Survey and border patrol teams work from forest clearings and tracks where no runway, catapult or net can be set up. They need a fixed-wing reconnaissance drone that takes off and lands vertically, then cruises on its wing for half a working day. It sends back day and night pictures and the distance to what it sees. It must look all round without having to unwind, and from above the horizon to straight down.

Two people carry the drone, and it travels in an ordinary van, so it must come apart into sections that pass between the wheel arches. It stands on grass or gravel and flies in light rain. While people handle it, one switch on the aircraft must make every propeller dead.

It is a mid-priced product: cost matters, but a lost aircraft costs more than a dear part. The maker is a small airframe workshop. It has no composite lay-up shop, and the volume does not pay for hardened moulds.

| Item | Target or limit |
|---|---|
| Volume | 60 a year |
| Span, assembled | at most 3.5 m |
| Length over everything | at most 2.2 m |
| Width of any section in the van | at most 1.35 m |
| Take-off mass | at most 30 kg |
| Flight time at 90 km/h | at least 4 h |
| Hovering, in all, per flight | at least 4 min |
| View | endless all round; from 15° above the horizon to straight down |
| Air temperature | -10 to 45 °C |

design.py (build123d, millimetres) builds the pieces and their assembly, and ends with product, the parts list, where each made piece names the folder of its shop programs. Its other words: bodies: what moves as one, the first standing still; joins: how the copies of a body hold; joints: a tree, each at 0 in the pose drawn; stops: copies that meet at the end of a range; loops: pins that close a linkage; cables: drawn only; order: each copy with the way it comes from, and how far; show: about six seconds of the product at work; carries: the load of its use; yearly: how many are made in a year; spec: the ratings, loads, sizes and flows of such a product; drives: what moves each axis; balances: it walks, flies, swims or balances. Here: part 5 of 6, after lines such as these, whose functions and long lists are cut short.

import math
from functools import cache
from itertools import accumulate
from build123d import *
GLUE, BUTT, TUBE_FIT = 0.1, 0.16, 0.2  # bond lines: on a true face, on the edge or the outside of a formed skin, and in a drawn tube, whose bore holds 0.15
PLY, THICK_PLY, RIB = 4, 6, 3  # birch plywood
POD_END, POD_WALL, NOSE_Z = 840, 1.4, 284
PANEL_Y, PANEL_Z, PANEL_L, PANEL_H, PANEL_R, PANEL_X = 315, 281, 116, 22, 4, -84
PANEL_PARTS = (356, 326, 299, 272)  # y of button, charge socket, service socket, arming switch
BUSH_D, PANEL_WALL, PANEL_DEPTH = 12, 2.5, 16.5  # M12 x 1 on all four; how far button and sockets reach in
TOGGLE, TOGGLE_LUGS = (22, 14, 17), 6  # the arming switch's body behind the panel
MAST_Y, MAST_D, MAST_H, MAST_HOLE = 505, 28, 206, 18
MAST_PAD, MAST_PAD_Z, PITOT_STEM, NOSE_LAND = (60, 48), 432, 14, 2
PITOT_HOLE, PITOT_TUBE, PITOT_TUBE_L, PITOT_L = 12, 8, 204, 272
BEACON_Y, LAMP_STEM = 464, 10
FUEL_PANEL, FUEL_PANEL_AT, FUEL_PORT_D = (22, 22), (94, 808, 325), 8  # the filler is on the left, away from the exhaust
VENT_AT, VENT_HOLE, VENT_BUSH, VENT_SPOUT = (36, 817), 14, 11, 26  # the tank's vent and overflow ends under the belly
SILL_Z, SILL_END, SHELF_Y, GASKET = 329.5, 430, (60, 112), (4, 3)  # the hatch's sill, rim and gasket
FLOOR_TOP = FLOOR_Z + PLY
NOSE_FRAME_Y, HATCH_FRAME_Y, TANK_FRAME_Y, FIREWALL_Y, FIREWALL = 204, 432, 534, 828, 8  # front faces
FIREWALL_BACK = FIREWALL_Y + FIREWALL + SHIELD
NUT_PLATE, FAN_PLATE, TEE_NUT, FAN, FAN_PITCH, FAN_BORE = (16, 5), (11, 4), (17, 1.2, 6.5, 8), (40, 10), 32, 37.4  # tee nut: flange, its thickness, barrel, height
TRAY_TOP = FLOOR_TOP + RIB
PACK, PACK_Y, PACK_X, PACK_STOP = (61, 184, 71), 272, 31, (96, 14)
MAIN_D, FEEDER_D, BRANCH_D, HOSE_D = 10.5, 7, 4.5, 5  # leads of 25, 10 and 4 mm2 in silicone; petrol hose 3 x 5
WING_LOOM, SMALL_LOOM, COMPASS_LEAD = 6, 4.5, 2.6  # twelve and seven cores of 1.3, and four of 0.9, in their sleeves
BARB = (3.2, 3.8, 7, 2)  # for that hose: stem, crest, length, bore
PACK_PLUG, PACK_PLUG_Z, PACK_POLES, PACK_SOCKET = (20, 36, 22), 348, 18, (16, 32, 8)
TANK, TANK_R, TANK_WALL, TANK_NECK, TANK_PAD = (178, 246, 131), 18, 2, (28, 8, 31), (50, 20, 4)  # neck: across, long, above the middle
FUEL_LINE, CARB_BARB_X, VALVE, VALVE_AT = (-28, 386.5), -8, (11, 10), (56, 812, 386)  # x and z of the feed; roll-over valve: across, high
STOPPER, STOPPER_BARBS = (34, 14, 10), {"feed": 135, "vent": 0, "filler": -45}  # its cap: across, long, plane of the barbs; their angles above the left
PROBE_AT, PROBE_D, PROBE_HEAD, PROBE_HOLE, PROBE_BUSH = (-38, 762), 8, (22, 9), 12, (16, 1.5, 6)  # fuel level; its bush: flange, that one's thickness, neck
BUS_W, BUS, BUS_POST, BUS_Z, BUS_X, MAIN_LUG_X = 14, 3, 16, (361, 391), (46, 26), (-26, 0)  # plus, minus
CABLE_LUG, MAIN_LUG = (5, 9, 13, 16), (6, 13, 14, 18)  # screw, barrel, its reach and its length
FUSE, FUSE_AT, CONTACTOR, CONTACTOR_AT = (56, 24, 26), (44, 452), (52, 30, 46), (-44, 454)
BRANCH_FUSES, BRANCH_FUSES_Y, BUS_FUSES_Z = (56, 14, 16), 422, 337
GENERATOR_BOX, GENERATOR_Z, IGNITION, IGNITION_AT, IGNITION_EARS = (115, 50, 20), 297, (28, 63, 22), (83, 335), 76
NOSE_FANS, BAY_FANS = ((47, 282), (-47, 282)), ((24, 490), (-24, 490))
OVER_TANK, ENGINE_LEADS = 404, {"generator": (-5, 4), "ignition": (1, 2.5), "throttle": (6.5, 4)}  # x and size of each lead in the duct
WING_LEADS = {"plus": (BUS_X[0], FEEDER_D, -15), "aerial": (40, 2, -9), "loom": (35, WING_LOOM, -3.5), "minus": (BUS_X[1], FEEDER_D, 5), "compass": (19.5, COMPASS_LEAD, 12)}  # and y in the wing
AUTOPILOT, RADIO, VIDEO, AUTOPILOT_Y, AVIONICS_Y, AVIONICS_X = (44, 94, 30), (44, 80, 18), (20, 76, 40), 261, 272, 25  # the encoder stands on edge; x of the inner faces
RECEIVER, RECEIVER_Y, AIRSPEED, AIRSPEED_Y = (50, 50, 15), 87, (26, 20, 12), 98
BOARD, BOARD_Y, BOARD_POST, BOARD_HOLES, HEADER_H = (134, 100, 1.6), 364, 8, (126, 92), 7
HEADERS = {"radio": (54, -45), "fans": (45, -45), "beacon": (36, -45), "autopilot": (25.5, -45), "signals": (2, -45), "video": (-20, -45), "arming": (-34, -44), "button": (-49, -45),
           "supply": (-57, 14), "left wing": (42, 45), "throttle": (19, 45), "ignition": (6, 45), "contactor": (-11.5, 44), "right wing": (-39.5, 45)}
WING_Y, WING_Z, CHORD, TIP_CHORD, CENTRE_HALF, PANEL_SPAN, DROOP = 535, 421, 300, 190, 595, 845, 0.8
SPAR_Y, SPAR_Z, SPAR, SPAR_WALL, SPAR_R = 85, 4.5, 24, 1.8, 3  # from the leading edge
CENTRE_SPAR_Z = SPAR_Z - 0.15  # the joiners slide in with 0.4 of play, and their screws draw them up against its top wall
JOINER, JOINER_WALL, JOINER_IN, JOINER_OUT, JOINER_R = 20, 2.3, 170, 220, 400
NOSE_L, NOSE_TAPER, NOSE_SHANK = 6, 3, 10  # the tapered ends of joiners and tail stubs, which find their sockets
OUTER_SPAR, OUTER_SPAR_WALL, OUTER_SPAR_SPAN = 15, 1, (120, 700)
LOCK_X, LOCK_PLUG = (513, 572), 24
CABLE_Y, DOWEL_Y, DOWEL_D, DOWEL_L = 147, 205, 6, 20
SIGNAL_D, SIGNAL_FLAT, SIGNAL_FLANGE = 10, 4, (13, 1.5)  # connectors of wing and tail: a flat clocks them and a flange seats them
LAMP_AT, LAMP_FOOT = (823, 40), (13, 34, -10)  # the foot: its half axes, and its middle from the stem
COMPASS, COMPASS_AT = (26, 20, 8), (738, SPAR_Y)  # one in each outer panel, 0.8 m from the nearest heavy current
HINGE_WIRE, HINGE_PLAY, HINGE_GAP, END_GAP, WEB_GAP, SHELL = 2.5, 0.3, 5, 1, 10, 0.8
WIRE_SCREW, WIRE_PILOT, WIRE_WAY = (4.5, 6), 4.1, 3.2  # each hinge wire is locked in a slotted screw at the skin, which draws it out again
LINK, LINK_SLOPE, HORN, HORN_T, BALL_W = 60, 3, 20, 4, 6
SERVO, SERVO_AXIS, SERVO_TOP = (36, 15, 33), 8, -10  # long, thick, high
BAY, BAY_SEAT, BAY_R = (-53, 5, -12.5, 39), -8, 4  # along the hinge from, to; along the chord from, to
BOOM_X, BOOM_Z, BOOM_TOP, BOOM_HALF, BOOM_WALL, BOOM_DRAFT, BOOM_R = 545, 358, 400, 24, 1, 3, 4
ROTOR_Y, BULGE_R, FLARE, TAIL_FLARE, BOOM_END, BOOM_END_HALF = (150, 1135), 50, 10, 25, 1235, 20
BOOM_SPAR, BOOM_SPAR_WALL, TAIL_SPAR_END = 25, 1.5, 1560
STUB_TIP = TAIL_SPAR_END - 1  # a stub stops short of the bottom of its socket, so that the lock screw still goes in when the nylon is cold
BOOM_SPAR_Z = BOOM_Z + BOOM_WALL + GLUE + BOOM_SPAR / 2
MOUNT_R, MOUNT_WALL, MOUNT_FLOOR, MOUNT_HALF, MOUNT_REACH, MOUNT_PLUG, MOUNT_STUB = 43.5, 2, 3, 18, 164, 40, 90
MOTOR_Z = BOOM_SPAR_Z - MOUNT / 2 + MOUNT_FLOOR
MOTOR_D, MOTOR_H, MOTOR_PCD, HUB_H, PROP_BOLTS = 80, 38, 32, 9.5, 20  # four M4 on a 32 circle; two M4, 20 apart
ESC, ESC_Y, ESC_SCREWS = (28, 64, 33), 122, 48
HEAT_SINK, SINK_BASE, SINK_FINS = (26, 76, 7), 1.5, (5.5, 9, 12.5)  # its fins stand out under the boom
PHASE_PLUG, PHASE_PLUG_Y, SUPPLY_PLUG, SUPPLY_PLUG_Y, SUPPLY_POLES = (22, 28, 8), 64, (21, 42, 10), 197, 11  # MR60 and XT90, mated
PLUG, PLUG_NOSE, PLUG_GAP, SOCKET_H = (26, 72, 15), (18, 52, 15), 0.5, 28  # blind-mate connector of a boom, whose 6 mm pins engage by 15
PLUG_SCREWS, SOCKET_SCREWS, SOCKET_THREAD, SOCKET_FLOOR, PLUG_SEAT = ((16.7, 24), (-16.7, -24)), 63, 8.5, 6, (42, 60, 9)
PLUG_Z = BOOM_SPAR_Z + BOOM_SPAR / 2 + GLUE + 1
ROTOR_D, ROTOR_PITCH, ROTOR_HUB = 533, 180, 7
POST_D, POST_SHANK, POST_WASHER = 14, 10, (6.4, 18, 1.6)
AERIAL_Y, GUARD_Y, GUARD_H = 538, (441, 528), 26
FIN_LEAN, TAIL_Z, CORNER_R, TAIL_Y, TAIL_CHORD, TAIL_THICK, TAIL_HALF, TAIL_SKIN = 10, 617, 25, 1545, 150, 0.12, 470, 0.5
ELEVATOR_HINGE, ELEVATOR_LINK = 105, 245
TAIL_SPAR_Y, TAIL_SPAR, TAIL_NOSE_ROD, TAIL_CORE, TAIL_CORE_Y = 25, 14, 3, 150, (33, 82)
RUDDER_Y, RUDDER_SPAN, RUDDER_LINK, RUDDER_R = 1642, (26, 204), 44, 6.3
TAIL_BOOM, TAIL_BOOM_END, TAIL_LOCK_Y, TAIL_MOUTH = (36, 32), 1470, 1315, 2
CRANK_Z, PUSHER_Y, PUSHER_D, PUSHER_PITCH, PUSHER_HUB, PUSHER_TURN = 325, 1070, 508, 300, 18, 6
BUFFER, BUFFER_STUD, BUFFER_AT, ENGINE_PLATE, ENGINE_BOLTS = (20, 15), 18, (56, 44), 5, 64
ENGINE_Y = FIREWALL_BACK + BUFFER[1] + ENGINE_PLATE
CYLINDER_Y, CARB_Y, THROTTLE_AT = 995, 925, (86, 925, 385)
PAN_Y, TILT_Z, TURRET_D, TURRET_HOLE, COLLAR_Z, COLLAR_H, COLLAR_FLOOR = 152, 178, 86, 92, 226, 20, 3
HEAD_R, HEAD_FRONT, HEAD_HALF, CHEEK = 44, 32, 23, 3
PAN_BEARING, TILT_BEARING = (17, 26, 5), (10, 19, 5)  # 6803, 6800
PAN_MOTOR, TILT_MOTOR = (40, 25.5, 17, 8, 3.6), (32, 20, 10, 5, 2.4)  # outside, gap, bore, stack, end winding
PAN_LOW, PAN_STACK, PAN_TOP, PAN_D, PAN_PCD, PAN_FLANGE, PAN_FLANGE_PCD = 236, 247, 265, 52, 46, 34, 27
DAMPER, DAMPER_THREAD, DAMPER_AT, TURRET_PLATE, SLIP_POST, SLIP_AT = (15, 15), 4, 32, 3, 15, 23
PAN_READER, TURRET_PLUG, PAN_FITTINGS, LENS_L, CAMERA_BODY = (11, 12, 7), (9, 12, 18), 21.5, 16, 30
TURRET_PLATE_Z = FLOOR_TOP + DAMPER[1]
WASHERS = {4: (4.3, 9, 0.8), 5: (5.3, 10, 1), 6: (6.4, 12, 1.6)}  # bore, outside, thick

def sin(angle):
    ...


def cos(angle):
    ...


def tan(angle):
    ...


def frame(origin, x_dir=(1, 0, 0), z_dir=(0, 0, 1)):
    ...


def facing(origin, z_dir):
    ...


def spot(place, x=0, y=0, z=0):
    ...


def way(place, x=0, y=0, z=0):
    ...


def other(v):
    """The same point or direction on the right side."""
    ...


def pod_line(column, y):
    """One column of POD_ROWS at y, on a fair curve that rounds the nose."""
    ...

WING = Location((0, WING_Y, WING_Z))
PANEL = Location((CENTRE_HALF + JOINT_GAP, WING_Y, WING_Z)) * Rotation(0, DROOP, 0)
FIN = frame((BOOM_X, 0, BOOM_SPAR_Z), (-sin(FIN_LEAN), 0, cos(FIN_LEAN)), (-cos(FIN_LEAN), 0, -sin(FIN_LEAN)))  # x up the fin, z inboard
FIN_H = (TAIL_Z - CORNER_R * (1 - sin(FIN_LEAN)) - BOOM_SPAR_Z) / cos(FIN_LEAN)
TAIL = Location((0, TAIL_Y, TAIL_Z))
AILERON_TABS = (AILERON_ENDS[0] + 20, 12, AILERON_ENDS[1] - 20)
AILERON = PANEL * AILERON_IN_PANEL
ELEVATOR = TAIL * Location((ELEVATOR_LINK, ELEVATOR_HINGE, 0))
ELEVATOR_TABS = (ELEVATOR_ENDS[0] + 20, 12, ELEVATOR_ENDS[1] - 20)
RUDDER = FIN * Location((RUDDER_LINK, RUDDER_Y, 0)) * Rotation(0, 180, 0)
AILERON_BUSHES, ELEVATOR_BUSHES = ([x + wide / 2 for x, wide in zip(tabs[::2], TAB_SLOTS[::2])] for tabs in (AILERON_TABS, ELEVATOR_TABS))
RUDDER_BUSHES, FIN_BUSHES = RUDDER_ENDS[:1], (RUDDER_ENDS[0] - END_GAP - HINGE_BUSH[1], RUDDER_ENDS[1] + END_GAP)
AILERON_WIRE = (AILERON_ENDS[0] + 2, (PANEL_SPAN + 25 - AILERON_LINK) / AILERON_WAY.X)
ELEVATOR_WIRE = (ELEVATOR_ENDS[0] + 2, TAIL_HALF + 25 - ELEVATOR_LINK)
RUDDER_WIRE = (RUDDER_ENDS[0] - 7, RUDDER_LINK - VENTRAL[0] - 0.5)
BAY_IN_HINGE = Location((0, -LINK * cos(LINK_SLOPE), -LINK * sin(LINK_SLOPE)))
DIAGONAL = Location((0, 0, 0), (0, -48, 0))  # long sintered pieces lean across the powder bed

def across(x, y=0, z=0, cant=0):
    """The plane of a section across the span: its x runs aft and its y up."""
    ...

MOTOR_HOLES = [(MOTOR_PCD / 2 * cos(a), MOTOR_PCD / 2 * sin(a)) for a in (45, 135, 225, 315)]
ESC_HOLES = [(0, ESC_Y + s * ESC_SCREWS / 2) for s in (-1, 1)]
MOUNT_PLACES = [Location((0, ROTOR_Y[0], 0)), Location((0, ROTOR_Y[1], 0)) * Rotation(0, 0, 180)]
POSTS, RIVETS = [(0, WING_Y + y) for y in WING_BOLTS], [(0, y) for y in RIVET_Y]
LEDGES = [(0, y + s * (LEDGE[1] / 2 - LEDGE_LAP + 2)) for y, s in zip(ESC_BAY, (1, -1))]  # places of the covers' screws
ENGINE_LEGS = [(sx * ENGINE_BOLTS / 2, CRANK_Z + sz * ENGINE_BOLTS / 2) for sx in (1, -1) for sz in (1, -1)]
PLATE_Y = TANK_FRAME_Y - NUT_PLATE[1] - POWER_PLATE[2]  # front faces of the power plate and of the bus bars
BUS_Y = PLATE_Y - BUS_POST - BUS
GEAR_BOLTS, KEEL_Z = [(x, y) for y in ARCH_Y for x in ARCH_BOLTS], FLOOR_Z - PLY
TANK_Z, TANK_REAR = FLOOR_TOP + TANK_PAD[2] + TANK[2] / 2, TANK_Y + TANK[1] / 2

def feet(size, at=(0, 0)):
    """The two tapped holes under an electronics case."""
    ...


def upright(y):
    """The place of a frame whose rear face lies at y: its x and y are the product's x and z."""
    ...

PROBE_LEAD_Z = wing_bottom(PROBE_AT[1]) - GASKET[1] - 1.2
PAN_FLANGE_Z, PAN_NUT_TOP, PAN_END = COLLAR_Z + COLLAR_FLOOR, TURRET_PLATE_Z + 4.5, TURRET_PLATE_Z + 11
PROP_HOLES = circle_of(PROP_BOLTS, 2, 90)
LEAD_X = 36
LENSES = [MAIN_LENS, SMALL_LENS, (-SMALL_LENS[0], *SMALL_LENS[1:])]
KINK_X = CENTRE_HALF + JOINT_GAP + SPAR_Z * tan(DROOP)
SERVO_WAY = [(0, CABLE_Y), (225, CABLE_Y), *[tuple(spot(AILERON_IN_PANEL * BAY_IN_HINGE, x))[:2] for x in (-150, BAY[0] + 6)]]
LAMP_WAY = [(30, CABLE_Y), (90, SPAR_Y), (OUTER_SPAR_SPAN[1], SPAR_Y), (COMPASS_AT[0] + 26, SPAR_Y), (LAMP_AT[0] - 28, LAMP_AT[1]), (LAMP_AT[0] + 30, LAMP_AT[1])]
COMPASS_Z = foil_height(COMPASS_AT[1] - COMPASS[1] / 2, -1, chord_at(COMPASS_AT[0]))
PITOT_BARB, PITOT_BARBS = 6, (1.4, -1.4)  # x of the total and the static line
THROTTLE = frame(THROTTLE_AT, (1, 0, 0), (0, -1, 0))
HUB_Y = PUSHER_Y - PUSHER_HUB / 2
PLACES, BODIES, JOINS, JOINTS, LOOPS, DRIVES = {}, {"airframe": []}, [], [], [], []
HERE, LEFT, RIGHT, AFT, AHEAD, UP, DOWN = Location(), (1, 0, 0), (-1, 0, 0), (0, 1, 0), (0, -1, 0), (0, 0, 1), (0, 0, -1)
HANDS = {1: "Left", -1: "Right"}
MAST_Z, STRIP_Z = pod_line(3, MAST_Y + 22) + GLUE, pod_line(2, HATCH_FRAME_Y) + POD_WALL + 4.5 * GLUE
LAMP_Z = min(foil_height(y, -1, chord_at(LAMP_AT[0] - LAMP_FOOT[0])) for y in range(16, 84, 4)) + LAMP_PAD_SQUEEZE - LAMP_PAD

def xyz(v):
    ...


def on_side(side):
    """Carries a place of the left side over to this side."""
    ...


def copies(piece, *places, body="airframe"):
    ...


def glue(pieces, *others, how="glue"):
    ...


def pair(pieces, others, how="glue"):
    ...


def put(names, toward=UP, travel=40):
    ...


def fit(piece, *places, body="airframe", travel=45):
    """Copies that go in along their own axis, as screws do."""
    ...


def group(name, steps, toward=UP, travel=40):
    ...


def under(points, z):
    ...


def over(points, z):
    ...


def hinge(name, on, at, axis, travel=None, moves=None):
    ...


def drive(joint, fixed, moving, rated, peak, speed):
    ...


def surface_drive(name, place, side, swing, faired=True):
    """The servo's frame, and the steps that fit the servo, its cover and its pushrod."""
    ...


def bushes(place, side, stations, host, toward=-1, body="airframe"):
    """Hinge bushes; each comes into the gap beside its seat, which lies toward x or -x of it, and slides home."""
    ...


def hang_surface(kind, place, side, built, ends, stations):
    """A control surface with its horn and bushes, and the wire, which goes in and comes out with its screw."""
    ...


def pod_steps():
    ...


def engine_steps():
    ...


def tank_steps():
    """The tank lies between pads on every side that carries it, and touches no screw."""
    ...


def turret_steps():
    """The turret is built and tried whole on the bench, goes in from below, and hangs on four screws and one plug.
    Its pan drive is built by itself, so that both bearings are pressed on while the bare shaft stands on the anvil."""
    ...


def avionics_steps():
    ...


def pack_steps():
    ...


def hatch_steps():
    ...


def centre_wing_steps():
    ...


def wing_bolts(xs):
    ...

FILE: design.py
def panel_steps(side):
    here, hand, out, inboard = on_side(side), HANDS[side], way(on_side(side)(PANEL), x=side), (-side, 0, 0)
    up = way(here(PANEL), z=1)
    joiner = copies("Joiner", here(Location((KINK_X, WING_Y + SPAR_Y, WING_Z + SPAR_Z)), "y"))
    locks = copies("Lock plug", *[here(WING * Location((x, SPAR_Y, SPAR_Z))) for x in LOCK_X])
    nose = copies("Joiner nose", here(WING * frame((KINK_X - JOINER_IN - NOSE_L, SPAR_Y, SPAR_Z), AFT, RIGHT)))
    spar = copies("Outer spar", here(PANEL * Location((OUTER_SPAR_SPAN[0], SPAR_Y, SPAR_Z)), "y"))
    rib = copies("Root rib", here(PANEL * across(SIGNAL_FLANGE[1] + THICK_PLY / 2), "z"))
    plug = copies("Signal plug", here(PANEL * across(0, CABLE_Y, SPAR_Z)))
    web = copies("Aileron web", here(AILERON * upright(-WEB_GAP - RIB / 2), "z"))
    tabs = copies("Hinge tab", *[here(AILERON * across(x), "z") for x in AILERON_TABS])
    core, upper, lower, winglet = (copies(f"{hand} {name}", here(PANEL)) for name in ("core", "upper skin", "lower skin", "winglet"))
    lamp, pad = (copies(name, here(PANEL * Location((*LAMP_AT, LAMP_Z), (180, 0, 0)))) for name in (f"{hand} tip lamp", "Lamp pad"))
    compass = copies("Compass", here(PANEL * Location((*COMPASS_AT, COMPASS_Z))))
    tub, servo = surface_drive(f"{hand.lower()} aileron", AILERON, side, 20, faired=False)
    glue(joiner, locks, nose, spar, rib)
    glue(core, joiner, spar, rib, web, tub, compass)
    glue(plug, rib)
    glue(web, tabs)
    glue(core + rib + web + winglet, upper, lower)
    glue(lower, upper, tub, pad)
    glue(pad, lamp)
    steps = [put(joiner), put(locks[1:], inboard, 170), put(locks[:1], inboard, 110), put(nose, inboard), put(spar, out, 120), put(rib, out, 720), put(plug, -out), put(core, up),
             put(web, -up), put(tabs, way(here(AILERON), y=1)), put(upper, up), put(lower, -up), put(tub + pad + compass, -up), put(lamp, -up),
             put(winglet, out), *hang_surface("aileron", AILERON, side, DIAGONAL.inverse(), AILERON_WIRE, AILERON_BUSHES), *servo]
    lock = lambda rise: [here(WING * Location((x, SPAR_Y, CENTRE_SPAR_Z + SPAR / 2 + rise))) for x in LOCK_X]
    return group(f"{hand.lower()} panel", steps, (side, 0, 0), JOINER_IN + 20) + [fit("Washer M5", *lock(0)), fit("Cap screw M5x16", *lock(WASHERS[5][2]))]

def rotor_steps(name, place, hand, mount, spar):
    """A lift motor on its mount with its controller, their plugs and cover, and its rotor; hand 1 turns anticlockwise from above."""
    level, hub = lambda z: place * Location((0, 0, MOTOR_Z + z), (0, 0, 90)), MOTOR_H + HUB_H
    stator, bell = copies("Lift stator", place * Location((0, 0, MOTOR_Z))), copies("Lift bell", level(0), body=name)
    hinge(name, "airframe", level(0).position, (0, 0, hand))
    drive(name, stator, bell, 2.1, 3.2, 7000 * 6)  # 40 A and 60 A; it hovers on 1.9 N m at 5,400 rpm
    plugs = [{"put": copies("Phase plug", place * Location((0, PHASE_PLUG_Y, MOTOR_Z))), "path": [xyz(way(place, y=8)), [0, 0, 60]]},
             fit("Supply plug", place * Location((0, SUPPLY_PLUG_Y, BOOM_SPAR_Z + BOOM_SPAR / 2)))]
    pair([step["put"][0] for step in plugs], mount + spar)  # on foam tape, which peels off
    return [put(stator + bell, UP, 50), fit("Motor controller", place * Location((0, ESC_Y, MOTOR_Z))),
            fit("Cap screw M4x8", *[place * screw for screw in under(MOTOR_HOLES, MOTOR_Z - MOUNT_FLOOR)]), put(copies("Heat sink", place * Location((0, ESC_Y, MOTOR_Z - MOUNT_FLOOR))), DOWN),
            fit("Button screw M4x10", *[place * screw for screw in under(ESC_HOLES, MOTOR_Z - MOUNT_FLOOR - SINK_BASE)]), *plugs,
            fit("Controller cover", place * Location((0, 0, BOOM_TOP - BOOM_WALL))), fit("Tapping screw", *[place * screw for screw in over(LEDGES, BOOM_TOP)]),
            fit("Rotor cone", level(MOTOR_H), body=name), fit("Anticlockwise rotor" if hand > 0 else "Clockwise rotor", level(hub), body=name),
            fit("Rotor cap", level(hub + ROTOR_HUB), body=name), fit("Button screw M4x25", *[level(hub + ROTOR_HUB + 2) * Location(at) for at in PROP_HOLES], body=name)]


def boom_steps(side):
    boom, hand = Location((side * BOOM_X, 0, 0)), HANDS[side].lower()
    level, end = lambda z: boom * Location((0, 0, z)), boom * frame((0, STUB_TIP, BOOM_SPAR_Z), LEFT, AFT)
    spar, stub, shell, deck = copies("Boom spar", level(BOOM_SPAR_Z)), copies("Tail stub", level(BOOM_SPAR_Z)), copies("Boom shell", boom), copies("Boom deck", level(BOOM_TOP - BOOM_WALL))
    front, rear = (copies(name, level(MOTOR_Z - MOUNT_FLOOR) * place) for name, place in zip(("Front mount", "Rear mount"), MOUNT_PLACES))
    posts, cap, socket = copies("Boom post", *[boom * place for place in over(POSTS, BOOM_SPAR_Z - BOOM_SPAR / 2)]), copies("Stub cap", end), copies("Signal socket", end)
    pylon, joint = copies("Pylon", level(BOOM_TOP) * Rotation(0, 0, 90) * DIAGONAL.inverse()), level(PLUG_Z) * Location((0, WING_Y + CABLE_Y))
    seat, ears = copies("Plug seat", joint), lambda z: [joint * place for place in over(PLUG_SCREWS, z)]
    ledges = copies("Cover ledge", *[level(BOOM_TOP - BOOM_WALL - GLUE) * place * Location((*at, 0), (0, 0, turn)) for place in MOUNT_PLACES for at, turn in zip(LEDGES, (0, 180))])
    aerial, guard = copies("Stub aerial", boom * facing((0, AERIAL_Y, BOOM_Z - BUTT), DOWN)), copies("Aerial guard", level(BOOM_Z - BUTT))
    glue(spar, front, rear, posts, seat)
    glue(stub, rear, cap)
    glue(cap, socket)
    glue(shell, spar, stub, deck, aerial, guard)
    glue(deck, pylon, ledges)
    rivets = fit("Rivet", *[boom * place for place in under(RIVETS, BOOM_Z)])
    glue(rivets["put"], spar)  # they are set wet
    beneath = lambda drop: [boom * place for place in under(POSTS, BOOM_SPAR_Z - BOOM_SPAR / 2 - drop)]
    steps = [put(spar), put(front, AHEAD, 50), put(rear, AFT, 50), put(stub, AFT, 50), put(cap, AFT), put(socket, AFT), put(posts, UP, 60),
             fit("Post washer", *beneath(0)), fit("Button screw M6x12", *beneath(POST_WASHER[2])),
             fit("Grommet", level(BOOM_SPAR_Z + BOOM_SPAR / 2) * Location((0, AERIAL_Y))),
             put(seat), fit("Insert M3x6", *ears(0)), fit("Power plug", joint), fit("Button screw M3x8", *ears(3)), put(shell, DOWN, 60), rivets,
             *group(f"{hand} deck", [put(deck), put(ledges, DOWN)]), put(pylon), put(aerial + guard, DOWN),
             *rotor_steps(f"front {hand} rotor", boom * MOUNT_PLACES[0], -side, front, spar), *rotor_steps(f"rear {hand} rotor", boom * MOUNT_PLACES[1], side, rear, spar)]
    return group(f"{hand} boom", steps, DOWN, 80) + wing_bolts([side * BOOM_X])


def tail_steps():
    spar, rod = copies("Tail spar", TAIL * across(0, TAIL_SPAR_Y)), copies("Nose rod", TAIL * across(0, TAIL_SKIN + 1.5 * GLUE + TAIL_NOSE_ROD / 2))
    web, flanks = copies("Elevator web", TAIL * upright(ELEVATOR_HINGE - WEB_GAP - RIB / 2)), [ELEVATOR_LINK + x + s * (RIB / 2 + GLUE) for x, s in zip(BAY, (-1, 1))]
    middle, ribs = copies("Tail rib", TAIL * across(0)), {side: copies("Tail rib", *[TAIL * across(side * x) for x in flanks]) for side in HANDS}
    cores = copies("Tail core", *[TAIL * Location((side * (x + RIB / 2 + GLUE + TAIL_CORE / 2), 0)) for side in HANDS for x in (0, flanks[1])])
    upper, lower, framing = copies("Tail upper skin", TAIL), copies("Tail lower skin", TAIL), middle + ribs[1] + ribs[-1]
    glue(framing, spar, web)
    glue(framing + web + cores + rod, upper, lower)
    glue(upper, lower)
    steps, locks = [put(spar), put(framing, AFT), put(web, AFT), put(lower, DOWN), put(cores + rod), put(upper)], []
    for side, hand in HANDS.items():
        here, out = on_side(side), (side, 0, 0)
        tabs = copies("Hinge tab", *[here(ELEVATOR * across(x), "z") for x in ELEVATOR_TABS])
        tub, elevator_servo = surface_drive(f"{hand.lower()} elevator", ELEVATOR, side, 25)
        glue(tabs, web)
        glue(tub, lower, ribs[side])
        steps += [put(tabs, AFT), put(tub, DOWN)]
        fin, boom = copies(f"{hand} fin", HERE), copies("Tail boom", Location((side * BOOM_X, 0, BOOM_SPAR_Z)))
        plug = copies("Signal plug", frame((side * BOOM_X, TAIL_SPAR_END + GLUE, BOOM_SPAR_Z), LEFT, AFT))
        lock = lambda s: facing((side * BOOM_X + s * (TAIL_BOOM[0] / 2 + 2), TAIL_LOCK_Y, BOOM_SPAR_Z), (s, 0, 0))
        tub, servo = surface_drive(f"{hand.lower()} rudder", RUDDER, side, 25)
        glue(fin, boom, plug, tub, spar, upper, lower)
        steps += group(f"{hand.lower()} fin", [put(fin), put(plug, AHEAD, 120), put(boom, AHEAD), fit("Insert M5x6", lock(-side)), put(tub, way(here(RUDDER), z=-1)),
                                               *[bushes(RUDDER, side, [x], fin, toward) for x, toward in zip(FIN_BUSHES, (1, -1))],
                                               *hang_surface("rudder", RUDDER, side, HERE, RUDDER_WIRE, RUDDER_BUSHES), *servo], out)
        steps += hang_surface("elevator", ELEVATOR, side, DIAGONAL.inverse(), ELEVATOR_WIRE, ELEVATOR_BUSHES) + elevator_servo
        locks.append(fit("Tail lock screw", lock(side)))
    return group("tail", steps, AFT, TAIL_SPAR_END - BOOM_END + 20) + locks


ORDER = [*pod_steps(), *engine_steps(), *tank_steps(), *turret_steps(), *avionics_steps(),
         *centre_wing_steps(), *boom_steps(1), *boom_steps(-1), *tail_steps(), *panel_steps(1), *panel_steps(-1), *pack_steps(), *hatch_steps()]


# ---------------------------------------------------------------- Cables and hoses

CABLES = []
RED, BLACK_WIRE, LOOM, HOSE = "red rubber", "black rubber", "grey rubber", "yellow rubber"
# A loom has all the cores of its unit in one sleeve, and the plugs at the ends of leads are left off
# The fuel hoses are petrol-proof, 3 x 5, and are pushed over their barbs and wired there
OVER_SPAR, UNDER_DECK, TIGHT = 391, (291, 296, 301), 3.05


def cable(d, finish, *corners, body="airframe", end=None, bends=0, radius=3.6):
    """Straight runs from corner to corner, with bends of this radius in diameters; end is the body of the last run and of so many bends before it."""
    points = [Vector(p) for p in corners]
    runs = [(b - a).normalized() for a, b in zip(points, points[1:])]
    through = [(points[0], runs[0])]
    for corner, before, after in zip(points[1:], runs, runs[1:]):
        reach = radius * d * tan(before.get_angle(after) / 2)
        through += [(corner - before * reach, before), (corner + after * reach, after)]
    through.append((points[-1], runs[-1]))
    CABLES.append({"d": d, "finish": finish, "through": [[end if end and k >= len(through) - 1 - 2 * bends else body, xyz(at), xyz(along)] for k, (at, along) in enumerate(through)]})


def lead_of(cores, *corners):
    """The cores of one lead side by side."""
    points = [Vector(p) for p in corners]
    for k, finish in enumerate(cores):
        aside = Vector(1, 1, 1) * 0.92 * (k - (len(cores) - 1) / 2)
        first, last = (p + aside - aside.project_to_line(p - q) for p, q in (points[:2], points[:-3:-1]))
        cable(1.3, finish, first, *[p + aside for p in points[1:-1]], last)


def servo_lead(*corners):
    """Plus, return and signal."""
    lead_of((RED, BLACK_WIRE, "orange rubber"), *corners)


def fan_lead(*corners):
    lead_of((RED, BLACK_WIRE), *corners)


def hop(a, b, top):
    """Corners of a cable that rises from a and comes down on b."""
    return a, (*a[:2], top), (*b[:2], top), b


def header(name, along=0):
    x, y = HEADERS[name]
    return x + along, BOARD_Y + y, TRAY_TOP + BOARD_POST + BOARD[2] + HEADER_H


def rising(name, top, along=0):
    x, y, z = header(name, along)
    return (x, y, z), (x, y, top)


def panel(k, reach, dy=0):
    """A lead's first run, straight in from the terminals of a switch or socket of the service panel."""
    x, y = PANEL_X + (PANEL_DEPTH if k < 3 else PANEL_WALL + TOGGLE[2] + TOGGLE_LUGS), PANEL_PARTS[k] + dy
    return (x, y, PANEL_Z + 3 * (k == 3)), (x + reach, y, PANEL_Z + 3 * (k == 3))


def power_cables():
    """From the packs through main fuse and contactor to the bars, and the fused branches beside that path."""
    back, upper, lower = PACK_Y + PACK[1] / 2 - PACK_SOCKET[2], PACK_PLUG_Z + PACK_POLES / 2, PACK_PLUG_Z - PACK_POLES / 2
    plus, minus = ((x, BUS_Y - MAIN_LUG[3], z - MAIN_LUG[2]) for x, z in zip(MAIN_LUG_X, BUS_Z))
    fuse, contactor, block = FLOOR_TOP + FUSE[2], FLOOR_TOP + CONTACTOR[2], lambda x, dy=0: (x, BRANCH_FUSES_Y + dy, TRAY_TOP + BRANCH_FUSES[2])
    for finish, *corners in ((RED, (PACK_X, back, upper), (PACK_X, FUSE_AT[1], upper), (PACK_X, FUSE_AT[1], fuse)),
                             (RED, (PACK_X, back, lower), (PACK_X, 419, lower), (-PACK_X, 419, upper), (-PACK_X, back, upper)),
                             (BLACK_WIRE, (-PACK_X, back, lower), (-PACK_X, 428, lower), (minus[0], 468, minus[2]), minus),
                             (RED, (FUSE_AT[0] - FUSE[0] / 2, FUSE_AT[1], 271), (CONTACTOR_AT[0] + CONTACTOR[0] / 2, FUSE_AT[1], 271)),
                             (RED, (plus[0], CONTACTOR_AT[1] + 3, contactor), (plus[0], CONTACTOR_AT[1] + 3, plus[2]), plus)):
        cable(MAIN_D, finish, *corners, radius=TIGHT)

    cable(2.5, RED, (22, FUSE_AT[1] - FUSE[1] / 2, 273), (22, BRANCH_FUSES_Y + BRANCH_FUSES[1] / 2, 273))
    cable(2.5, BLACK_WIRE, block(17, 4), (17, BRANCH_FUSES_Y + 4, BUS_Z[1]), (17, BUS_Y, BUS_Z[1]))
    for finish, s in ((RED, 1), (BLACK_WIRE, -1)):
        cable(2.5, finish, *hop(block(2.5 * s - 22), (2.5 * s - 28, 388 - 2 * s, 288), 288)[:3], *rising("supply", 288 + s, 2.5 * s)[::-1])
        start, corner = panel(1, 11 + 1.5 * s, -2 * s)
        cable(2.5, finish, start, *hop(corner, block(2 * s - 11), UNDER_DECK[2]))
    cable(3, LOOM, *hop(header("contactor"), (CONTACTOR_AT[0], CONTACTOR_AT[1] - 8, contactor), contactor + 11))

    face, top, low, high = PLATE_Y - GENERATOR_BOX[2], GENERATOR_Z + GENERATOR_BOX[1] / 2, BUS_FUSES_Z - BRANCH_FUSES[1] / 2, BUS_FUSES_Z + BRANCH_FUSES[1] / 2
    cable(2.5, RED, (13, PLATE_Y - 6, top), (13, PLATE_Y - 6, low))
    cable(2.5, BLACK_WIRE, (11, face, GENERATOR_Z + 14.3), (11, face - 12, GENERATOR_Z + 14.3), (11, face - 12, BUS_Z[1]), (11, BUS_Y, BUS_Z[1]))
    cable(1.5, RED, *rising("contactor", 322, 4), (0, 490, BUS_FUSES_Z), (0, PLATE_Y - BRANCH_FUSES[2], BUS_FUSES_Z))
    for d, x in ((2.5, 13), (1.5, 0)):
        cable(d, RED, (x, PLATE_Y - 6, high), (x, PLATE_Y - 6, BUS_Z[0]), (x, BUS_Y + BUS, BUS_Z[0]))


def avionics_cables():
    low, middle, high = UNDER_DECK
    pilot, front, rear = TRAY_TOP + AUTOPILOT[2], AUTOPILOT_Y - AUTOPILOT[1] / 2, AUTOPILOT_Y + AUTOPILOT[1] / 2
    radio, video = lambda dx, y: (AVIONICS_X + RADIO[0] / 2 + dx, y, TRAY_TOP + RADIO[2]), lambda y: (-AVIONICS_X, y, middle)
    cable(2, LOOM, *panel(0, 10), (PANEL_X + 34, 345, 292), *rising("button", 292)[::-1])
    cable(2.5, LOOM, panel(2, 10)[0], *hop(panel(2, 10)[1], (-14, 285, pilot), high + 2.5))
    cable(2.5, LOOM, *panel(3, 9.5, 6), (-49, 314, 288), *rising("arming", 288)[::-1])
    cable(2.5, LOOM, *hop(header("radio"), radio(6.3, 296), low))
    cable(2.5, LOOM, *rising("video", 295), (-41, 325, 295), (-41, AVIONICS_Y + VIDEO[1] / 2, 295))
    cable(2.5, LOOM, *hop(header("autopilot"), (19, rear - 16, pilot), high))
    cable(2.5, LOOM, video(262), (radio(-6.3, 262)[0], 262, middle), radio(-6.3, 262))
    for s in HANDS:
        x, _, _ = header("signals", 6 * s)
        cable(2.5, LOOM, *rising("signals", 287, 6 * s), (x, rear, 287))
        cable(2.5, LOOM, (s * AUTOPILOT[0] / 2, AVIONICS_Y, 272), (s * AVIONICS_X, AVIONICS_Y, 272))
    cable(2, LOOM, *hop(header("beacon"), (0, BEACON_Y, pod_line(2, BEACON_Y) + 5.9), middle))
    cable(2, LOOM, (50, FUSE_AT[1], FLOOR_TOP + FUSE[2]), (50, FUSE_AT[1], high), (50, 375, high), (4, rear - 10, high), (4, rear - 10, pilot))
    cable(2, LOOM, (-3, PLATE_Y - GENERATOR_BOX[2], GENERATOR_Z + 7.1), (-3, 490, GENERATOR_Z + 7.1), (-3, 440, high), (-3, rear - 10, high), (-3, rear - 10, pilot))
    cable(3, BLACK_WIRE, radio(19, 300), (radio(19, 300)[0], 300, low), (64, 424, low), (64, 424, 412), (0, 480, 412), (0, MAST_Y, 412), (0, MAST_Y, MAST_Z - 8))

    (x, z), (bay_x, bay_y), face = NOSE_FANS[0], BAY_FANS[0], NOSE_FRAME_Y + PLY + FAN[1]
    fan_lead(*rising("fans", z + 17.5, -1.5), (x - 11, 240, z + 17.5), (x - 11, face, z + 17.5))
    fan_lead(*rising("fans", low, 1.5), (50, 440, low), (bay_x + 12, bay_y - 17, low), (bay_x + 12, bay_y - 17, FLOOR_TOP + FAN[1]))
    for inner, y, z in ((x - FAN[0] / 2, face - 7, 268), (bay_x - FAN[0] / 2, bay_y, FLOOR_TOP + 5)):
        fan_lead((inner, y, z), (-inner, y, z))

    sensor = SILL_Z - AIRSPEED[2] / 2
    for x, y, z, drop in ((13, RECEIVER_Y + RECEIVER[1] / 2, 340, 128), (9, AIRSPEED_Y + AIRSPEED[1] / 2, sensor, 120)):
        cable(2, LOOM, (x, y, z), (x, drop, z), (x, drop, 298), (x, 186, 298), (x, 200, 284), (x, front, 284))
    for x, s in zip(PITOT_BARBS, HANDS):
        cable(2.5, "clear", (x, PITOT_STEM + PITOT_BARB - PITOT_TUBE_L, NOSE_Z), (x, 36, NOSE_Z), (4 * s, 70, sensor), (4 * s, AIRSPEED_Y - AIRSPEED[1] / 2 - PITOT_BARB, sensor))


def engine_cables():
    def over_tank(name):
        x, _ = ENGINE_LEADS[name]
        return (x, 512, OVER_TANK), (x, 770, OVER_TANK), (2 * x, 810, OVER_TANK)

    (x, z), y, crown = IGNITION_AT, FIREWALL_BACK + IGNITION[2] / 2, lambda x, y: (x, y, CRANK_Z + math.sqrt(35 ** 2 - x ** 2))
    top, servo = z + IGNITION[1] / 2, spot(THROTTLE * BAY_IN_HINGE, -16, SERVO[0] - SERVO_AXIS)
    cable(2.5, LOOM, *rising("ignition", OVER_TANK), *over_tank("ignition"), (2, y, OVER_TANK), (14, y, 392), (x - 7, y, 392), (x - 7, y, top))
    cable(4, "black silicone", (x + 7, y, top), (x + 7, y, 395), (34, 950, 466), (34, CYLINDER_Y + 10, 466), (8.5, CYLINDER_Y + 10, 466))
    cable(2, "black silicone", (x - 7, y + IGNITION[2] / 2, 360), (x - 7, 872, 360), (50, 872, 372), (12, 872, 372), crown(12, 872))
    servo_lead(*rising("throttle", 305), (10, 398, 330), (10, 398, OVER_TANK), *over_tank("throttle"), (13, 860, OVER_TANK), (servo.X, 905, 370), (servo.X, servo.Y, 370), servo)
    face, land = PLATE_Y - GENERATOR_BOX[2], GENERATOR_Z + 14.3
    cable(4, "black silicone", (-12, face, land), (-12, face - 16, land), (-12, face - 16, OVER_TANK), *over_tank("generator"), (-10, 880, OVER_TANK), crown(-10, 880))

    (x, y), pilot = PROBE_AT, (-8.7, AUTOPILOT_Y + AUTOPILOT[1] / 2 - 4, TRAY_TOP + AUTOPILOT[2])
    cable(2, LOOM, (x, y, TANK_Z + TANK[2] / 2 + PROBE_BUSH[1] + PROBE_HEAD[1]), (x, y, PROBE_LEAD_Z), (pilot[0], y, PROBE_LEAD_Z), (pilot[0], y - 30, OVER_TANK),
          (pilot[0], 545, OVER_TANK), (pilot[0], 525, 409), (pilot[0], 388, 409), (pilot[0], 388, 303), (*pilot[:2], 303), pilot)

    # The vent rises through its valve over the tank's top, and falls to the belly
    y, neck, reach, (x, z) = TANK_REAR + TANK_NECK[1] + STOPPER[2], TANK_Z + TANK_NECK[2], STOPPER[0] / 2 + BARB[2], FUEL_LINE
    feed, vent, filler = ((reach * cos(a), y, neck + reach * sin(a)) for a in STOPPER_BARBS.values())
    below, above = ((*VALVE_AT[:2], VALVE_AT[2] + s * (VALVE[1] / 2 + BARB[2])) for s in (-1, 1))
    for corners in ((feed, (x, y, z), (x, 868, z), (CARB_BARB_X, 892, z), (CARB_BARB_X, CARB_Y - 16 - BARB[2], z)),
                    (vent, (*below[:2], neck), below),
                    (*hop(above, (26, 818, 345), 413.5), (*VENT_AT, 305), (*VENT_AT, KEEL_Z + VENT_BUSH + BARB[2])),
                    (filler, (neck - FUEL_PANEL_AT[2], y, FUEL_PANEL_AT[2]), (FUEL_PANEL_AT[0] - 2 * BARB[2], y, FUEL_PANEL_AT[2]))):
        cable(HOSE_D, HOSE, *corners, radius=TIGHT)


def turret_cables():
    """Motor, encoder and slip ring are wired to the turret's plug; one loom joins that to the video encoder."""
    lead, top, bush, plug = PAN_FLANGE_Z + 2.5, TURRET_PLATE_Z + TURRET_PLATE, PAN_TOP - 4.5, TURRET_PLATE_Z + TURRET_PLUG[2]
    cable(3, LOOM, (-AVIONICS_X, 245, 297), (-13, 245, 297), (-16, 200, 297), (-PAN_FITTINGS, 180, 285), (-PAN_FITTINGS, PAN_Y + TURRET_PLUG[1] / 2, 285))
    cable(2.5, LOOM, *hop((0, PAN_Y, TURRET_PLATE_Z + SLIP_POST + 22), (-PAN_FITTINGS, PAN_Y, plug), 320))
    cable(1.5, LOOM, (-16, PAN_Y, PAN_STACK + sum(PAN_MOTOR[3:])), (-19, PAN_Y, bush), (-31.5, PAN_Y, bush), (-31.5, PAN_Y, 283), (-PAN_FITTINGS - TURRET_PLUG[0] / 2, PAN_Y, 283))
    cable(1.2, LOOM, (PAN_FITTINGS, PAN_Y, TURRET_PLATE_Z + PAN_READER[2]), (PAN_FITTINGS, PAN_Y, 285), (0, PAN_Y - 12, 285), (TURRET_PLUG[0] / 2 - PAN_FITTINGS, PAN_Y - 2, 285))
    neck = lambda side: ((side + 0.8, PAN_Y, top), (side + 0.8, PAN_Y, lead), (side * (LEAD_X - 0.7), PAN_Y, lead))
    for dy in (-0.75, 0, 0.75):
        cable(0.7, BLACK_WIRE, *[(x, y + dy, z) for x, y, z in (*neck(1), (LEAD_X - 0.7, PAN_Y, TILT_Z + 14.5))], body="pan")
    back, beside = PAN_Y + 56 - HEAD_FRONT, -CAMERA_BODY / 2 - 0.8  # the head's loom twists along the trunnion's bore, and turns aft beside the camera
    cable(1.5, LOOM, *neck(-1), (0.7 - LEAD_X, PAN_Y, TILT_Z + 14.5), (-42.5, PAN_Y, TILT_Z + 8), (-42.5, PAN_Y, TILT_Z), (beside, PAN_Y, TILT_Z),
          (beside, back + 7, TILT_Z), (-4, back + 7, TILT_Z + 2), (-4, back, TILT_Z + 2), body="pan", end="tilt", bends=3)
    cable(0.8, LOOM, (-LEAD_X - 0.8, PAN_Y + 0.5, TILT_Z + 20), (-LEAD_X - 0.8, PAN_Y + 0.5, TILT_Z + 15), (-LEAD_X - 1.1, PAN_Y + 10, TILT_Z + 8), (-LEAD_X - 1.1, PAN_Y + 10, TILT_Z + 3), body="pan")
    cable(1.2, LOOM, (0, back, TILT_Z - 6), (0, PAN_Y + 30, TILT_Z - 6), body="tilt")
    for (x, z, _, _), y in zip(LENSES[1:], (4, 2)):
        cable(1.2, LOOM, (0.75 * x, PAN_Y + y, TILT_Z + z), (0.75 * x, PAN_Y + 14, TILT_Z + z), (0.75 * x, PAN_Y + 14, TILT_Z - 6), body="tilt")

def side_cables(side):
    """From the bus bars and the board through the wing to one boom, its fin and its outer panel."""
    def here(*corners):
        return [p if side > 0 else other(p) for p in corners]

    def run(d, finish, *corners):
        cable(d, finish, *here(*corners))

    y, z, socket, middle, lane_z = WING_Y + CABLE_Y, OVER_TANK, PLUG[0] / 2, UNDER_DECK[1], WING_Z + 3
    coax, pilot = (AVIONICS_X + RADIO[0] / 2 + 12.5, 292 + 8 * side), (side * 13, AUTOPILOT_Y + AUTOPILOT[1] / 2 - 3)
    aerial = [(*coax, 287), (56, 424, 287), (56, 424, 397), (40, 470, 412)] if side > 0 else [(*coax, middle), (59.5, 418, middle), (59.5, 418, 385), (-26, 470, 392), (-26, 476, 412), (-40, 494, 412)]
    starts = {"plus": here((BUS_X[0], BUS_Y + CABLE_LUG[3], z)), "minus": here((BUS_X[1], BUS_Y - BUS + CABLE_LUG[3], z)),
              "loom": [*rising(f"{HANDS[side].lower()} wing", z), (side * WING_LEADS["loom"][0], 470, z)],
              "aerial": [(*coax, TRAY_TOP + RADIO[2]), *aerial, (side * 40, 510, 412), (side * 40, 534, z)],
              "compass": [(*pilot, TRAY_TOP + AUTOPILOT[2]), (*pilot, 303), (side * 17, 388, 303), (side * 17, 388, z)]}
    for name, (x, d, dy) in WING_LEADS.items():
        finish, near = {"plus": RED, "minus": BLACK_WIRE, "aerial": BLACK_WIRE}.get(name, LOOM), x - 8
        turn = [(near, y + dy - 12, lane_z - 7), (near + 12, y + dy, lane_z)] if d < 3 else [(near, y + dy, lane_z)]
        cable(d, finish, *starts[name], *here((x, 548, z), (near, 590, z), (near, y + dy - 32, z), *turn, (BOOM_X - socket, y + dy, lane_z)))
    run(SMALL_LOOM, LOOM, (BOOM_X + socket, y, WING_Z + SPAR_Z), (CENTRE_HALF - 16, y, WING_Z + SPAR_Z))

    lead, servo = lambda hinge_frame, x: spot(hinge_frame * BAY_IN_HINGE, x, 0, 4.5), SERVO_TOP - SERVO[2]
    servo_lead(*here(spot(PANEL, 14, CABLE_Y + 1.5, SPAR_Z), spot(PANEL, *SERVO_WAY[1], SPAR_Z), lead(AILERON, -150), lead(AILERON, servo)))
    compass_way = ((14, CABLE_Y - 2.5, SPAR_Z), (31, CABLE_Y - 2.5, SPAR_Z), (70, 105, -7.2), (*LAMP_WAY[1], -7.2), (JOINER_OUT + 10, SPAR_Y, -7.2), (300, SPAR_Y, -4.6), (*LAMP_WAY[2], -4.6),
                   (COMPASS_AT[0] - COMPASS[0] / 2, SPAR_Y, -3))
    run(COMPASS_LEAD, LOOM, *[spot(PANEL, *p) for p in compass_way])
    run(2, LOOM, *[spot(PANEL, *p, -3) for p in ((COMPASS_AT[0] + COMPASS[0] / 2, SPAR_Y), *LAMP_WAY[3:5], (LAMP_AT[0] - LAMP_STEM / 2, LAMP_AT[1]))])

    high, level = OVER_SPAR + 5.5, BOOM_SPAR_Z + BOOM_SPAR / 2 + SUPPLY_PLUG[2] / 2
    low = level - 1
    dive = lambda way_y, x0, z0, x, z1: ((BOOM_X + x0, y + way_y * PLUG[1] / 2, z0), (BOOM_X + x0, y + way_y * 46, z0), (BOOM_X + x, y + way_y * 82, z1))
    for way_y, rotor in zip((-1, 1), ROTOR_Y):
        at = lambda x, along, z: (BOOM_X + x, rotor - way_y * along, z)
        ends = lambda size, middle: (middle - size[1] / 2, middle + size[1] / 2)
        (motor, face), supply, phases = ends(ESC, ESC_Y), ends(SUPPLY_PLUG, SUPPLY_PLUG_Y), ends(PHASE_PLUG, PHASE_PLUG_Y)
        for finish, s in ((RED, 1), (BLACK_WIRE, -1)):
            pole = s * SUPPLY_POLES / 2
            run(BRANCH_D, finish, *dive(way_y, s * 3.6, level, s * 10, low), at(s * 10, supply[1] + 60, low), at(pole, supply[1] + 20, level), at(pole, supply[1], level))
            run(BRANCH_D, finish, at(pole, supply[0], level), at(pole, face, level))
        run(2, LOOM, *dive(way_y, -8, high, -15, OVER_SPAR), at(-15, face + 25, OVER_SPAR), at(-10, face + 8, OVER_SPAR), at(-10, face, OVER_SPAR))
        for x in (-7, 0, 7):
            run(BRANCH_D, BLACK_WIRE, at(x, motor, MOTOR_Z + 3.2), at(x, phases[1], MOTOR_Z + 3.2))
            run(BRANCH_D, BLACK_WIRE, at(x, phases[0], MOTOR_Z + 3.2), at(x, math.sqrt(30 ** 2 - x ** 2), MOTOR_Z + 3.2))
    run(2, BLACK_WIRE, *dive(-1, 8, high, 15, high), (BOOM_X + 15, AERIAL_Y + 8, high), (BOOM_X, AERIAL_Y, high), (BOOM_X, AERIAL_Y, BOOM_Z + 8))

    # The tail's loom passes the rear motor between the mount's high flank and the shell, where the bell cannot reach it
    beside, way_in, r = lambda x, aft, z=low: (BOOM_X + x, ROTOR_Y[1] + aft, z), BOOM_SPAR_Z + 6, MOUNT_R + SMALL_LOOM / 2 + 0.3
    run(SMALL_LOOM, LOOM, *dive(1, 7.5, high - 1, 16, OVER_SPAR), beside(17, -180, OVER_SPAR), beside(23, -125), *[beside(r * cos(a), r * sin(a)) for a in (-12, 0, 12, 24)], beside(25.05, 56), beside(1, 65, low - 1),
        beside(0, 87, way_in), (BOOM_X, TAIL_LOCK_Y + 30, way_in), (BOOM_X, STUB_TIP - 16, BOOM_SPAR_Z))
    behind, fin = RUDDER_Y - 15, lambda *points: [spot(FIN, *p) for p in points]
    servo_lead(*here(*fin((0, TAIL_SPAR_END + 14.1, -1.55), (0, behind, -1.55), (RUDDER_LINK + 76, behind, -1.55)), lead(RUDDER, -76), lead(RUDDER, servo)))
    slot, web, corner = TAIL_Y + 58, TAIL_Y + ELEVATOR_HINGE - WEB_GAP - 7.5, FIN_H + CORNER_R * tan(45 - FIN_LEAN / 2)
    servo_lead(*here(*fin((0, TAIL_SPAR_END + 14.1, 1.55), (0, behind, 1.55), (150, behind, 1.55), (200, slot, 0), (corner - 14, slot, 0)), (TAIL_HALF + 16, slot, TAIL_Z), (TAIL_HALF - 20, slot, TAIL_Z),
                     (415, web, TAIL_Z), (ELEVATOR_LINK - 76, web, TAIL_Z), lead(ELEVATOR, -76), lead(ELEVATOR, servo)))


power_cables()
avionics_cables()
engine_cables()
turret_cables()
side_cables(1)
side_cables(-1)


# ---------------------------------------------------------------- Pieces

# The paint is a two-pack polyurethane that stands petrol; in the tank's bay it also covers the inside of the skin, and the plywood there is varnished
GREY, DARK, BLACK = "#b2b5b0 paint", "dark grey paint", "black plastic"


def made(material, finish, *names):
    return {name: {"folder": name.lower().replace(" ", "_"), "material": material, "finish": finish} for name in names}


def bought(name, material, finish, grams, *threads, **more):
    return {"bought": name, "material": material, "finish": finish, "grams": grams, **({"threads": list(threads)} if threads else {}), **more}


def thread(d, mouth, along, depth, male=False, pitch=None):
    pitch = pitch or {2: 0.4, 2.5: 0.45, 3: 0.5, 4: 0.7, 5: 0.8, 6: 1, 10: 1.5, 12: 1.75}[d]
    return {"male": male, "d": d, "pitch": pitch, "from": xyz(mouth), "to": xyz(Vector(mouth) + Vector(along) * depth)}


def case_threads(size):
    return [thread(4, (x, y, 0), UP, 8) for x, y in feet(size)]


def panel_part(name, finish, grams):
    return bought(name, "brass", finish, grams, thread(BUSH_D, (0, 0, 0), DOWN, 8, True, 1))


ENGINE = "two-stroke petrol engine 50 cc 3.4 kW with 500 W starter motor and generator, carburettor and silencer"
LIFT_MOTOR, SERVO_NAME, LINK_NAME = "brushless outrunner motor 8020, 180 rpm/V, 44 V 60 A", "digital wing servo 15 mm, 7.4 V 2 N m, steel gears, with arm", "ball link M3"
PAN_DRIVE, TILT_DRIVE, SLIP_RING = "frameless torque motor 40 x 8, bore 17, 0.1 N m, 12 V", "frameless torque motor 32 x 5, bore 10, 0.05 N m, 12 V", "capsule slip ring 12.4 mm, 18 ways 2 A"
LEVER_EYE = thread(3, (-BALL_W / 2, 0, -HORN), RIGHT, HORN_T)
PIECES = {
    **made("PC", GREY, "Left pod half", "Right pod half", "Servo cover"),
    **made("ASA", GREY, "Hatch", "Centre upper skin", "Centre lower skin", "Left upper skin", "Left lower skin", "Right upper skin", "Right lower skin",
           "Boom shell", "Boom deck", "Tail upper skin", "Tail lower skin"),
    **made("PC", "clear", "Belly strip"),
    **made("foam", "#d8d2b8 plastic", "Middle core", "Centre core", "Left core", "Right core", "Tail core"),
    **made("rubber", "black rubber", "Cable seal"),
    **made("PA12", GREY, "Wing fairing", "Left winglet", "Right winglet", "Left aileron", "Right aileron", "Left elevator", "Right elevator", "Left rudder", "Right rudder",
           "Pylon", "Aerial guard", "Tail boom", "Left fin", "Right fin", "Turret arm", "Head shell",
           "Left elevator blister", "Right elevator blister", "Left rudder blister", "Right rudder blister", "Controller cover"),
    **made("PA12", BLACK, "Hatch bow", "Mast pad", "Nose block", "Service panel", "Left servo frame", "Right servo frame", "Stub cap",
           "Fuel panel", "Cleat", "Tank chock", "Hatch hook", "Throttle bracket", "Joiner nose", "Cable duct", "Cover ledge", "Plug seat"),
    **made("plywood", "plywood", "Floor", "Nose frame", "Hatch frame", "Tank frame", "Firewall", "Front keel", "Rear keel", "Belly frame", "Tray", "Pack deck", "Pack stop",
           "Hatch sill", "Hatch rim", "End rib", "Root rib", "Aileron web", "Elevator web", "Tail rib", "Gear block"),
    **made("aluminium 6061-T6", "aluminium", "Hardpoint", "Wing rail", "Tray post", "Engine plate", "Turret plate", "Front bush", "Rear bush", "Boom post", "Rotor cone", "Rotor cap", "Spinner",
           "Pan housing", "Pan cap", "Tilt cup", "Lower sleeve", "Upper sleeve", "Joiner", "Lock plug", "Front mount", "Rear mount", "Horn", "Hinge tab"),
    **made("aluminium 5052-H32", "aluminium", "Heat shield", "Power plate"),
    **made("aluminium 7075-T6", "aluminium", "Pan shaft", "Drive trunnion", "Cable trunnion"),
    **made("aluminium 6061-T6", GREY, "Mast base", "Collar", "Tilt cap", "Left cheek", "Right cheek"),
    **made("aluminium 6061-T6", DARK, "Pitot base"),
    **made("aluminium 7075-T6", GREY, "Arch", "Front arch"),
    **made("HDPE", "white plastic", "Fuel tank"),
    **made("copper", "copper", "Plus bar", "Minus bar"),
    **made("FR4", "green plastic", "Power board"),
    **made("stainless steel 304", "stainless steel", "Aileron wire", "Elevator wire", "Rudder wire"),

    **{name: {"bought": f"{standard} {name.split()[-1]}"} for name in PLACES
       for kind, standard in (("Cap screw", "ISO4762"), ("Button screw", "ISO7380"), ("Countersunk screw", "ISO10642"), ("Insert", "INSERT"),
                              ("Nut", "ISO4032"), ("Lock nut", "ISO7040"), ("Washer", "ISO7089")) if name.startswith(kind)},
    "Tapping screw": {"bought": "TAPPING 2.2x8"},
    "Wire screw": bought("slotted self-tapping insert M2.5, outside M4.5 x 0.5, 6 long", "stainless steel 303", "stainless steel", 0.5,
                         thread(WIRE_SCREW[0], (0, 0, 0), DOWN, WIRE_SCREW[1], True, -0.5), thread(HINGE_WIRE, (0, 0, 0), DOWN, WIRE_SCREW[1])),
    "Cap ring": {"bought": "ORING 30.5x1"},
    "Pushrod": {"bought": "ROD M3x40"},
    "Dowel": {"bought": "ISO2338 6x20"},
    "Stop pin": {"bought": "ISO2338 3x8"},
    "Post washer": bought("large washer ISO 7093, 6.4 x 18 x 1.6", "stainless steel 304", "stainless steel", 2.8),
    "Tee nut": bought("pronged tee nut M5 x 8, flange 17", "steel", "zinc steel", 3, thread(5, (0, 0, TEE_NUT[1]), DOWN, TEE_NUT[3])),
    "Nut plate": bought("bonding nut plate M4, base 16, 5 high", "stainless steel 304", "stainless steel", 2.5, thread(4, (0, 0, 0), UP, NUT_PLATE[1])),
    "Fan nut plate": bought("bonding nut plate M3, base 11, 4 high", "stainless steel 304", "stainless steel", 1.1, thread(3, (0, 0, 0), UP, FAN_PLATE[1])),
    "Hinge bush": bought("bronze bush 2.53 x 4 x 3", "phosphor bronze", "bronze", 0.2),
    # The square tubes have half their fibres lengthwise and half at 45 degrees, for the booms' twist. They are ordered cut to length and cross-drilled; bond lines keep them off the aluminium
    "Centre spar": bought("roll-wrapped carbon square tube 24 x 24 x 1.8, 1190 long", "carbon fibre", BLACK, 285),
    "Outer spar": bought("roll-wrapped carbon square tube 15 x 15 x 1, 580 long", "carbon fibre", BLACK, 50),
    "Boom spar": bought("roll-wrapped carbon square tube 25 x 25 x 1.5, 647 long", "carbon fibre", BLACK, 138),
    "Tail stub": bought("roll-wrapped carbon square tube 25 x 25 x 1.5, 328 long", "carbon fibre", BLACK, 70),
    "Tail spar": bought("carbon tube 14 x 12 x 952", "carbon fibre", BLACK, 60),
    "Nose rod": bought("carbon rod 3 x 906", "carbon fibre", BLACK, 10),
    **{f"{joint} bearing {part} ring": {"bought": f"BEARING {number}"} for joint, number in (("Pan", 6803), ("Tilt", 6800)) for part in ("inner", "outer")},
    "Hatch screw": bought("slotted knurled thumb screw M4 x 8, with collar, head 10 x 8.6, nylon patch", "aluminium", GREY, 2, thread(4, (0, 0, 0), DOWN, 8, True)),
    "Hatch gasket": bought("self-adhesive EPDM foam tape 4 x 3", "EPDM foam", "black rubber", 2, flexible=True),
    "Wing gasket": bought("self-adhesive nitrile foam tape 4 x 3", "NBR foam", "black rubber", 2, flexible=True),
    "Tail lock screw": bought("knurled thumb screw M5 x 40, with collar, head 20 x 11.5, nylon patch", "stainless steel 303", "black", 20, thread(5, (0, 0, 0), DOWN, 40, True)),
    "Panel nut": bought("thin panel nut M12x1, hexagon 14, 2 thick, brass", "brass", "nickel", 1.1, thread(BUSH_D, (0, 0, 0), UP, 2, pitch=1)),
    "Port nut": bought("thin panel nut M8x1, hexagon 11, 2 thick, aluminium", "aluminium", "aluminium", 0.3, thread(FUEL_PORT_D, (0, 0, 0), UP, 2, pitch=1)),
    "Pan nut": bought("slotted round lock nut M17x1 with nylon insert, 23 x 4, face relieved to 19.4", "steel", "blackened steel", 5, thread(PAN_BEARING[0], (0, 0, 0), UP, 4, pitch=1)),
    "Bus post": bought("insulating standoff M5 x 16, two tapped inserts", "PA6-GF30", BLACK, 4, thread(5, (0, 0, 0), UP, 7), thread(5, (0, 0, BUS_POST), DOWN, 7)),
    "Standoff M3x8": bought("brass pillar M3 x 8, tapped through", "brass", "brass", 1.4, thread(3, (0, 0, 0), UP, BOARD_POST)),
    "Spacer": bought("aluminium spacer 3.2 x 6 x 15", "aluminium", "aluminium", 0.8),
    "Turret damper": bought("hollow silicone gimbal isolator 15 x 15, 3.5 N/mm, two M4 holes", "silicone", "black rubber", 4,
                            thread(4, (0, 0, 0), UP, DAMPER_THREAD), thread(4, (0, 0, DAMPER[1]), DOWN, DAMPER_THREAD)),
    "Engine buffer": bought("rubber buffer mount 20 x 15 M6, two studs 18 mm, chloroprene", "chloroprene rubber", "black rubber", 21,
                            thread(6, (0, 0, 0), DOWN, BUFFER_STUD, True), thread(6, (0, 0, BUFFER[1]), UP, BUFFER_STUD, True)),
    "Sole": bought("self-adhesive rubber foot 6 x 10 x 2", "rubber", "black rubber", 0.2),
    "Tank pad": bought("self-adhesive nitrile foam pad 50 x 20 x 4", "NBR foam", "black rubber", 0.8),
    "Grommet": bought("rubber grommet for a 6 mm hole, 6 x 4, 1.5 mm panel", "rubber", "black rubber", 0.2, flexible=True),
    "Lead bush": bought("nylon cable bush 3 x 4 x 2.5", "PA6", BLACK, 0.1),
    "Pan bush": bought("nylon cable bush 3 x 4 x 6", "PA6", BLACK, 0.1),
    "Battery strap": bought("hook-and-loop strap 20 x 450", "fabric", "black fabric", 8, flexible=True),
    "Tank strap": bought("hook-and-loop strap 20 x 700", "fabric", "black fabric", 12, flexible=True),

    "Engine": bought(ENGINE, "aluminium", "#3a3b3c paint", 1650, *[thread(5, (x, ENGINE_Y, z), AFT, 14) for x, z in ENGINE_LEGS]),
    "Crankshaft": bought(ENGINE, "steel", "steel", 480, thread(10, (0, 0, HUB_Y + PUSHER_HUB + 15), DOWN, 20, True)),
    "Silencer": bought(ENGINE, "aluminium", "aluminium", 180),
    "Throttle lever": bought(ENGINE, "brass", "brass", 8, LEVER_EYE),
    "Pusher": bought("three-blade carbon pusher propeller 20 x 12", "carbon fibre", BLACK, 115),
    "Ignition": bought("potted CDI ignition 7.4 V 1 A with kill input", "aluminium", "aluminium", 95),
    "Generator controller": bought("starter-generator controller and 12S charger 50 V 500 W", "aluminium", "black", 210, *case_threads(GENERATOR_BOX)),
    "Tank stopper": bought("expanding petrol tank stopper 24 mm with clunk pickup, filter, filler and vent tubes, three barbs for 3 mm hose", "rubber FKM", "black rubber", 35),
    "Level probe": bought("capacitive fuel level probe for petrol, 8 x 128, sealed, 5 V 0.1 W", "aluminium", "aluminium", 22),
    "Probe bush": bought("fuel tank grommet 8 x 12, FKM", "rubber FKM", "black rubber", 1.2),
    "Vent nipple": bought("bulkhead vent nipple M8x1 with drip tube, barb for 3 mm hose", "aluminium", "aluminium", 4, thread(FUEL_PORT_D, (0, 0, 0), DOWN, VENT_BUSH, True, 1)),
    "Roll-over valve": bought("roll-over vent valve for petrol with foot, two barbs for 3 mm hose", "aluminium", "aluminium", 6),
    "Filler valve": bought("self-closing bulkhead fuel valve M8x1, barb for 3 mm hose", "aluminium", "aluminium", 4, thread(FUEL_PORT_D, (0, 0, 0), DOWN, 7, True, 1)),

    "Lift stator": bought(LIFT_MOTOR, "steel", "copper", 265, *[thread(4, (x, y, 0), UP, 7) for x, y in MOTOR_HOLES]),
    "Lift bell": bought(LIFT_MOTOR, "steel", "black", 205, *[thread(4, (x, y, MOTOR_H), DOWN, 9) for x, y in PROP_HOLES]),
    "Motor controller": bought("brushless motor controller 12S 80 A with input capacitors", "aluminium", "black", 105, *case_threads(ESC)),
    "Heat sink": bought("extruded heat sink 26 x 76 x 7, two holes, black anodised", "aluminium", "black", 15),
    "Rivet": bought("blind rivet ISO 15983, 3.2 x 8, dome head", "stainless steel 304", "black", 0.7),
    "Phase plug": bought("keyed connector pair MR60, 3 poles 30 A, 60 A peak", "PA6", "yellow plastic", 9),
    "Supply plug": bought("keyed connector pair XT90, 2 poles 45 A, 90 A peak", "PA6", "yellow plastic", 15),  # one for each motor controller
    "Anticlockwise rotor": bought("carbon propeller 21 x 7, anticlockwise", "carbon fibre", DARK, 48),
    "Clockwise rotor": bought("carbon propeller 21 x 7, clockwise", "carbon fibre", DARK, 48),
    "Servo case": bought(SERVO_NAME, "aluminium", "black", 38),
    "Servo output": bought(SERVO_NAME, "aluminium", "black", 4, LEVER_EYE),
    "Ball link": bought(LINK_NAME, "PA6", BLACK, 0.7, thread(3, (0, 20, 0), AHEAD, 11)),
    "Link ball": bought(LINK_NAME, "brass", "brass", 0.8),

    "Pan stator": bought(PAN_DRIVE, "electrical steel", "copper", 60),
    "Pan rotor": bought(PAN_DRIVE, "steel", "steel", 22),
    "Tilt stator": bought(TILT_DRIVE, "electrical steel", "copper", 20),
    "Tilt rotor": bought(TILT_DRIVE, "steel", "steel", 13),
    "Pan encoder ring": bought("absolute magnetic ring encoder 15 x 30, 5 V", "ferrite", "black", 7),
    "Pan encoder reader": bought("absolute magnetic ring encoder 15 x 30, 5 V", "FR4", BLACK, 2),
    "Tilt encoder ring": bought("absolute magnetic ring encoder 10 x 16, 5 V", "ferrite", "black", 2),
    "Tilt encoder reader": bought("absolute magnetic ring encoder 10 x 16, 5 V", "FR4", "green plastic", 2),
    "Slip ring": bought(SLIP_RING, "PC", BLACK, 9),
    "Slip ring spindle": bought(SLIP_RING, "PC", BLACK, 3),
    "Day camera": bought("HD zoom camera module 12 V 4 W", "aluminium", "#8c8f8a paint", 140),
    "Night camera": bought("thermal camera core 5 V 1 W", "aluminium", "black", 18),
    "Range finder": bought("eye-safe laser range finder module 5 V 1.5 W", "aluminium", "black", 16),
    "Main window": bought("coated optical window 42 x 2", "glass", "#14201c plastic", 7),
    "Small window": bought("coated optical window 16 x 2", "glass", "#14201c plastic", 1.5),
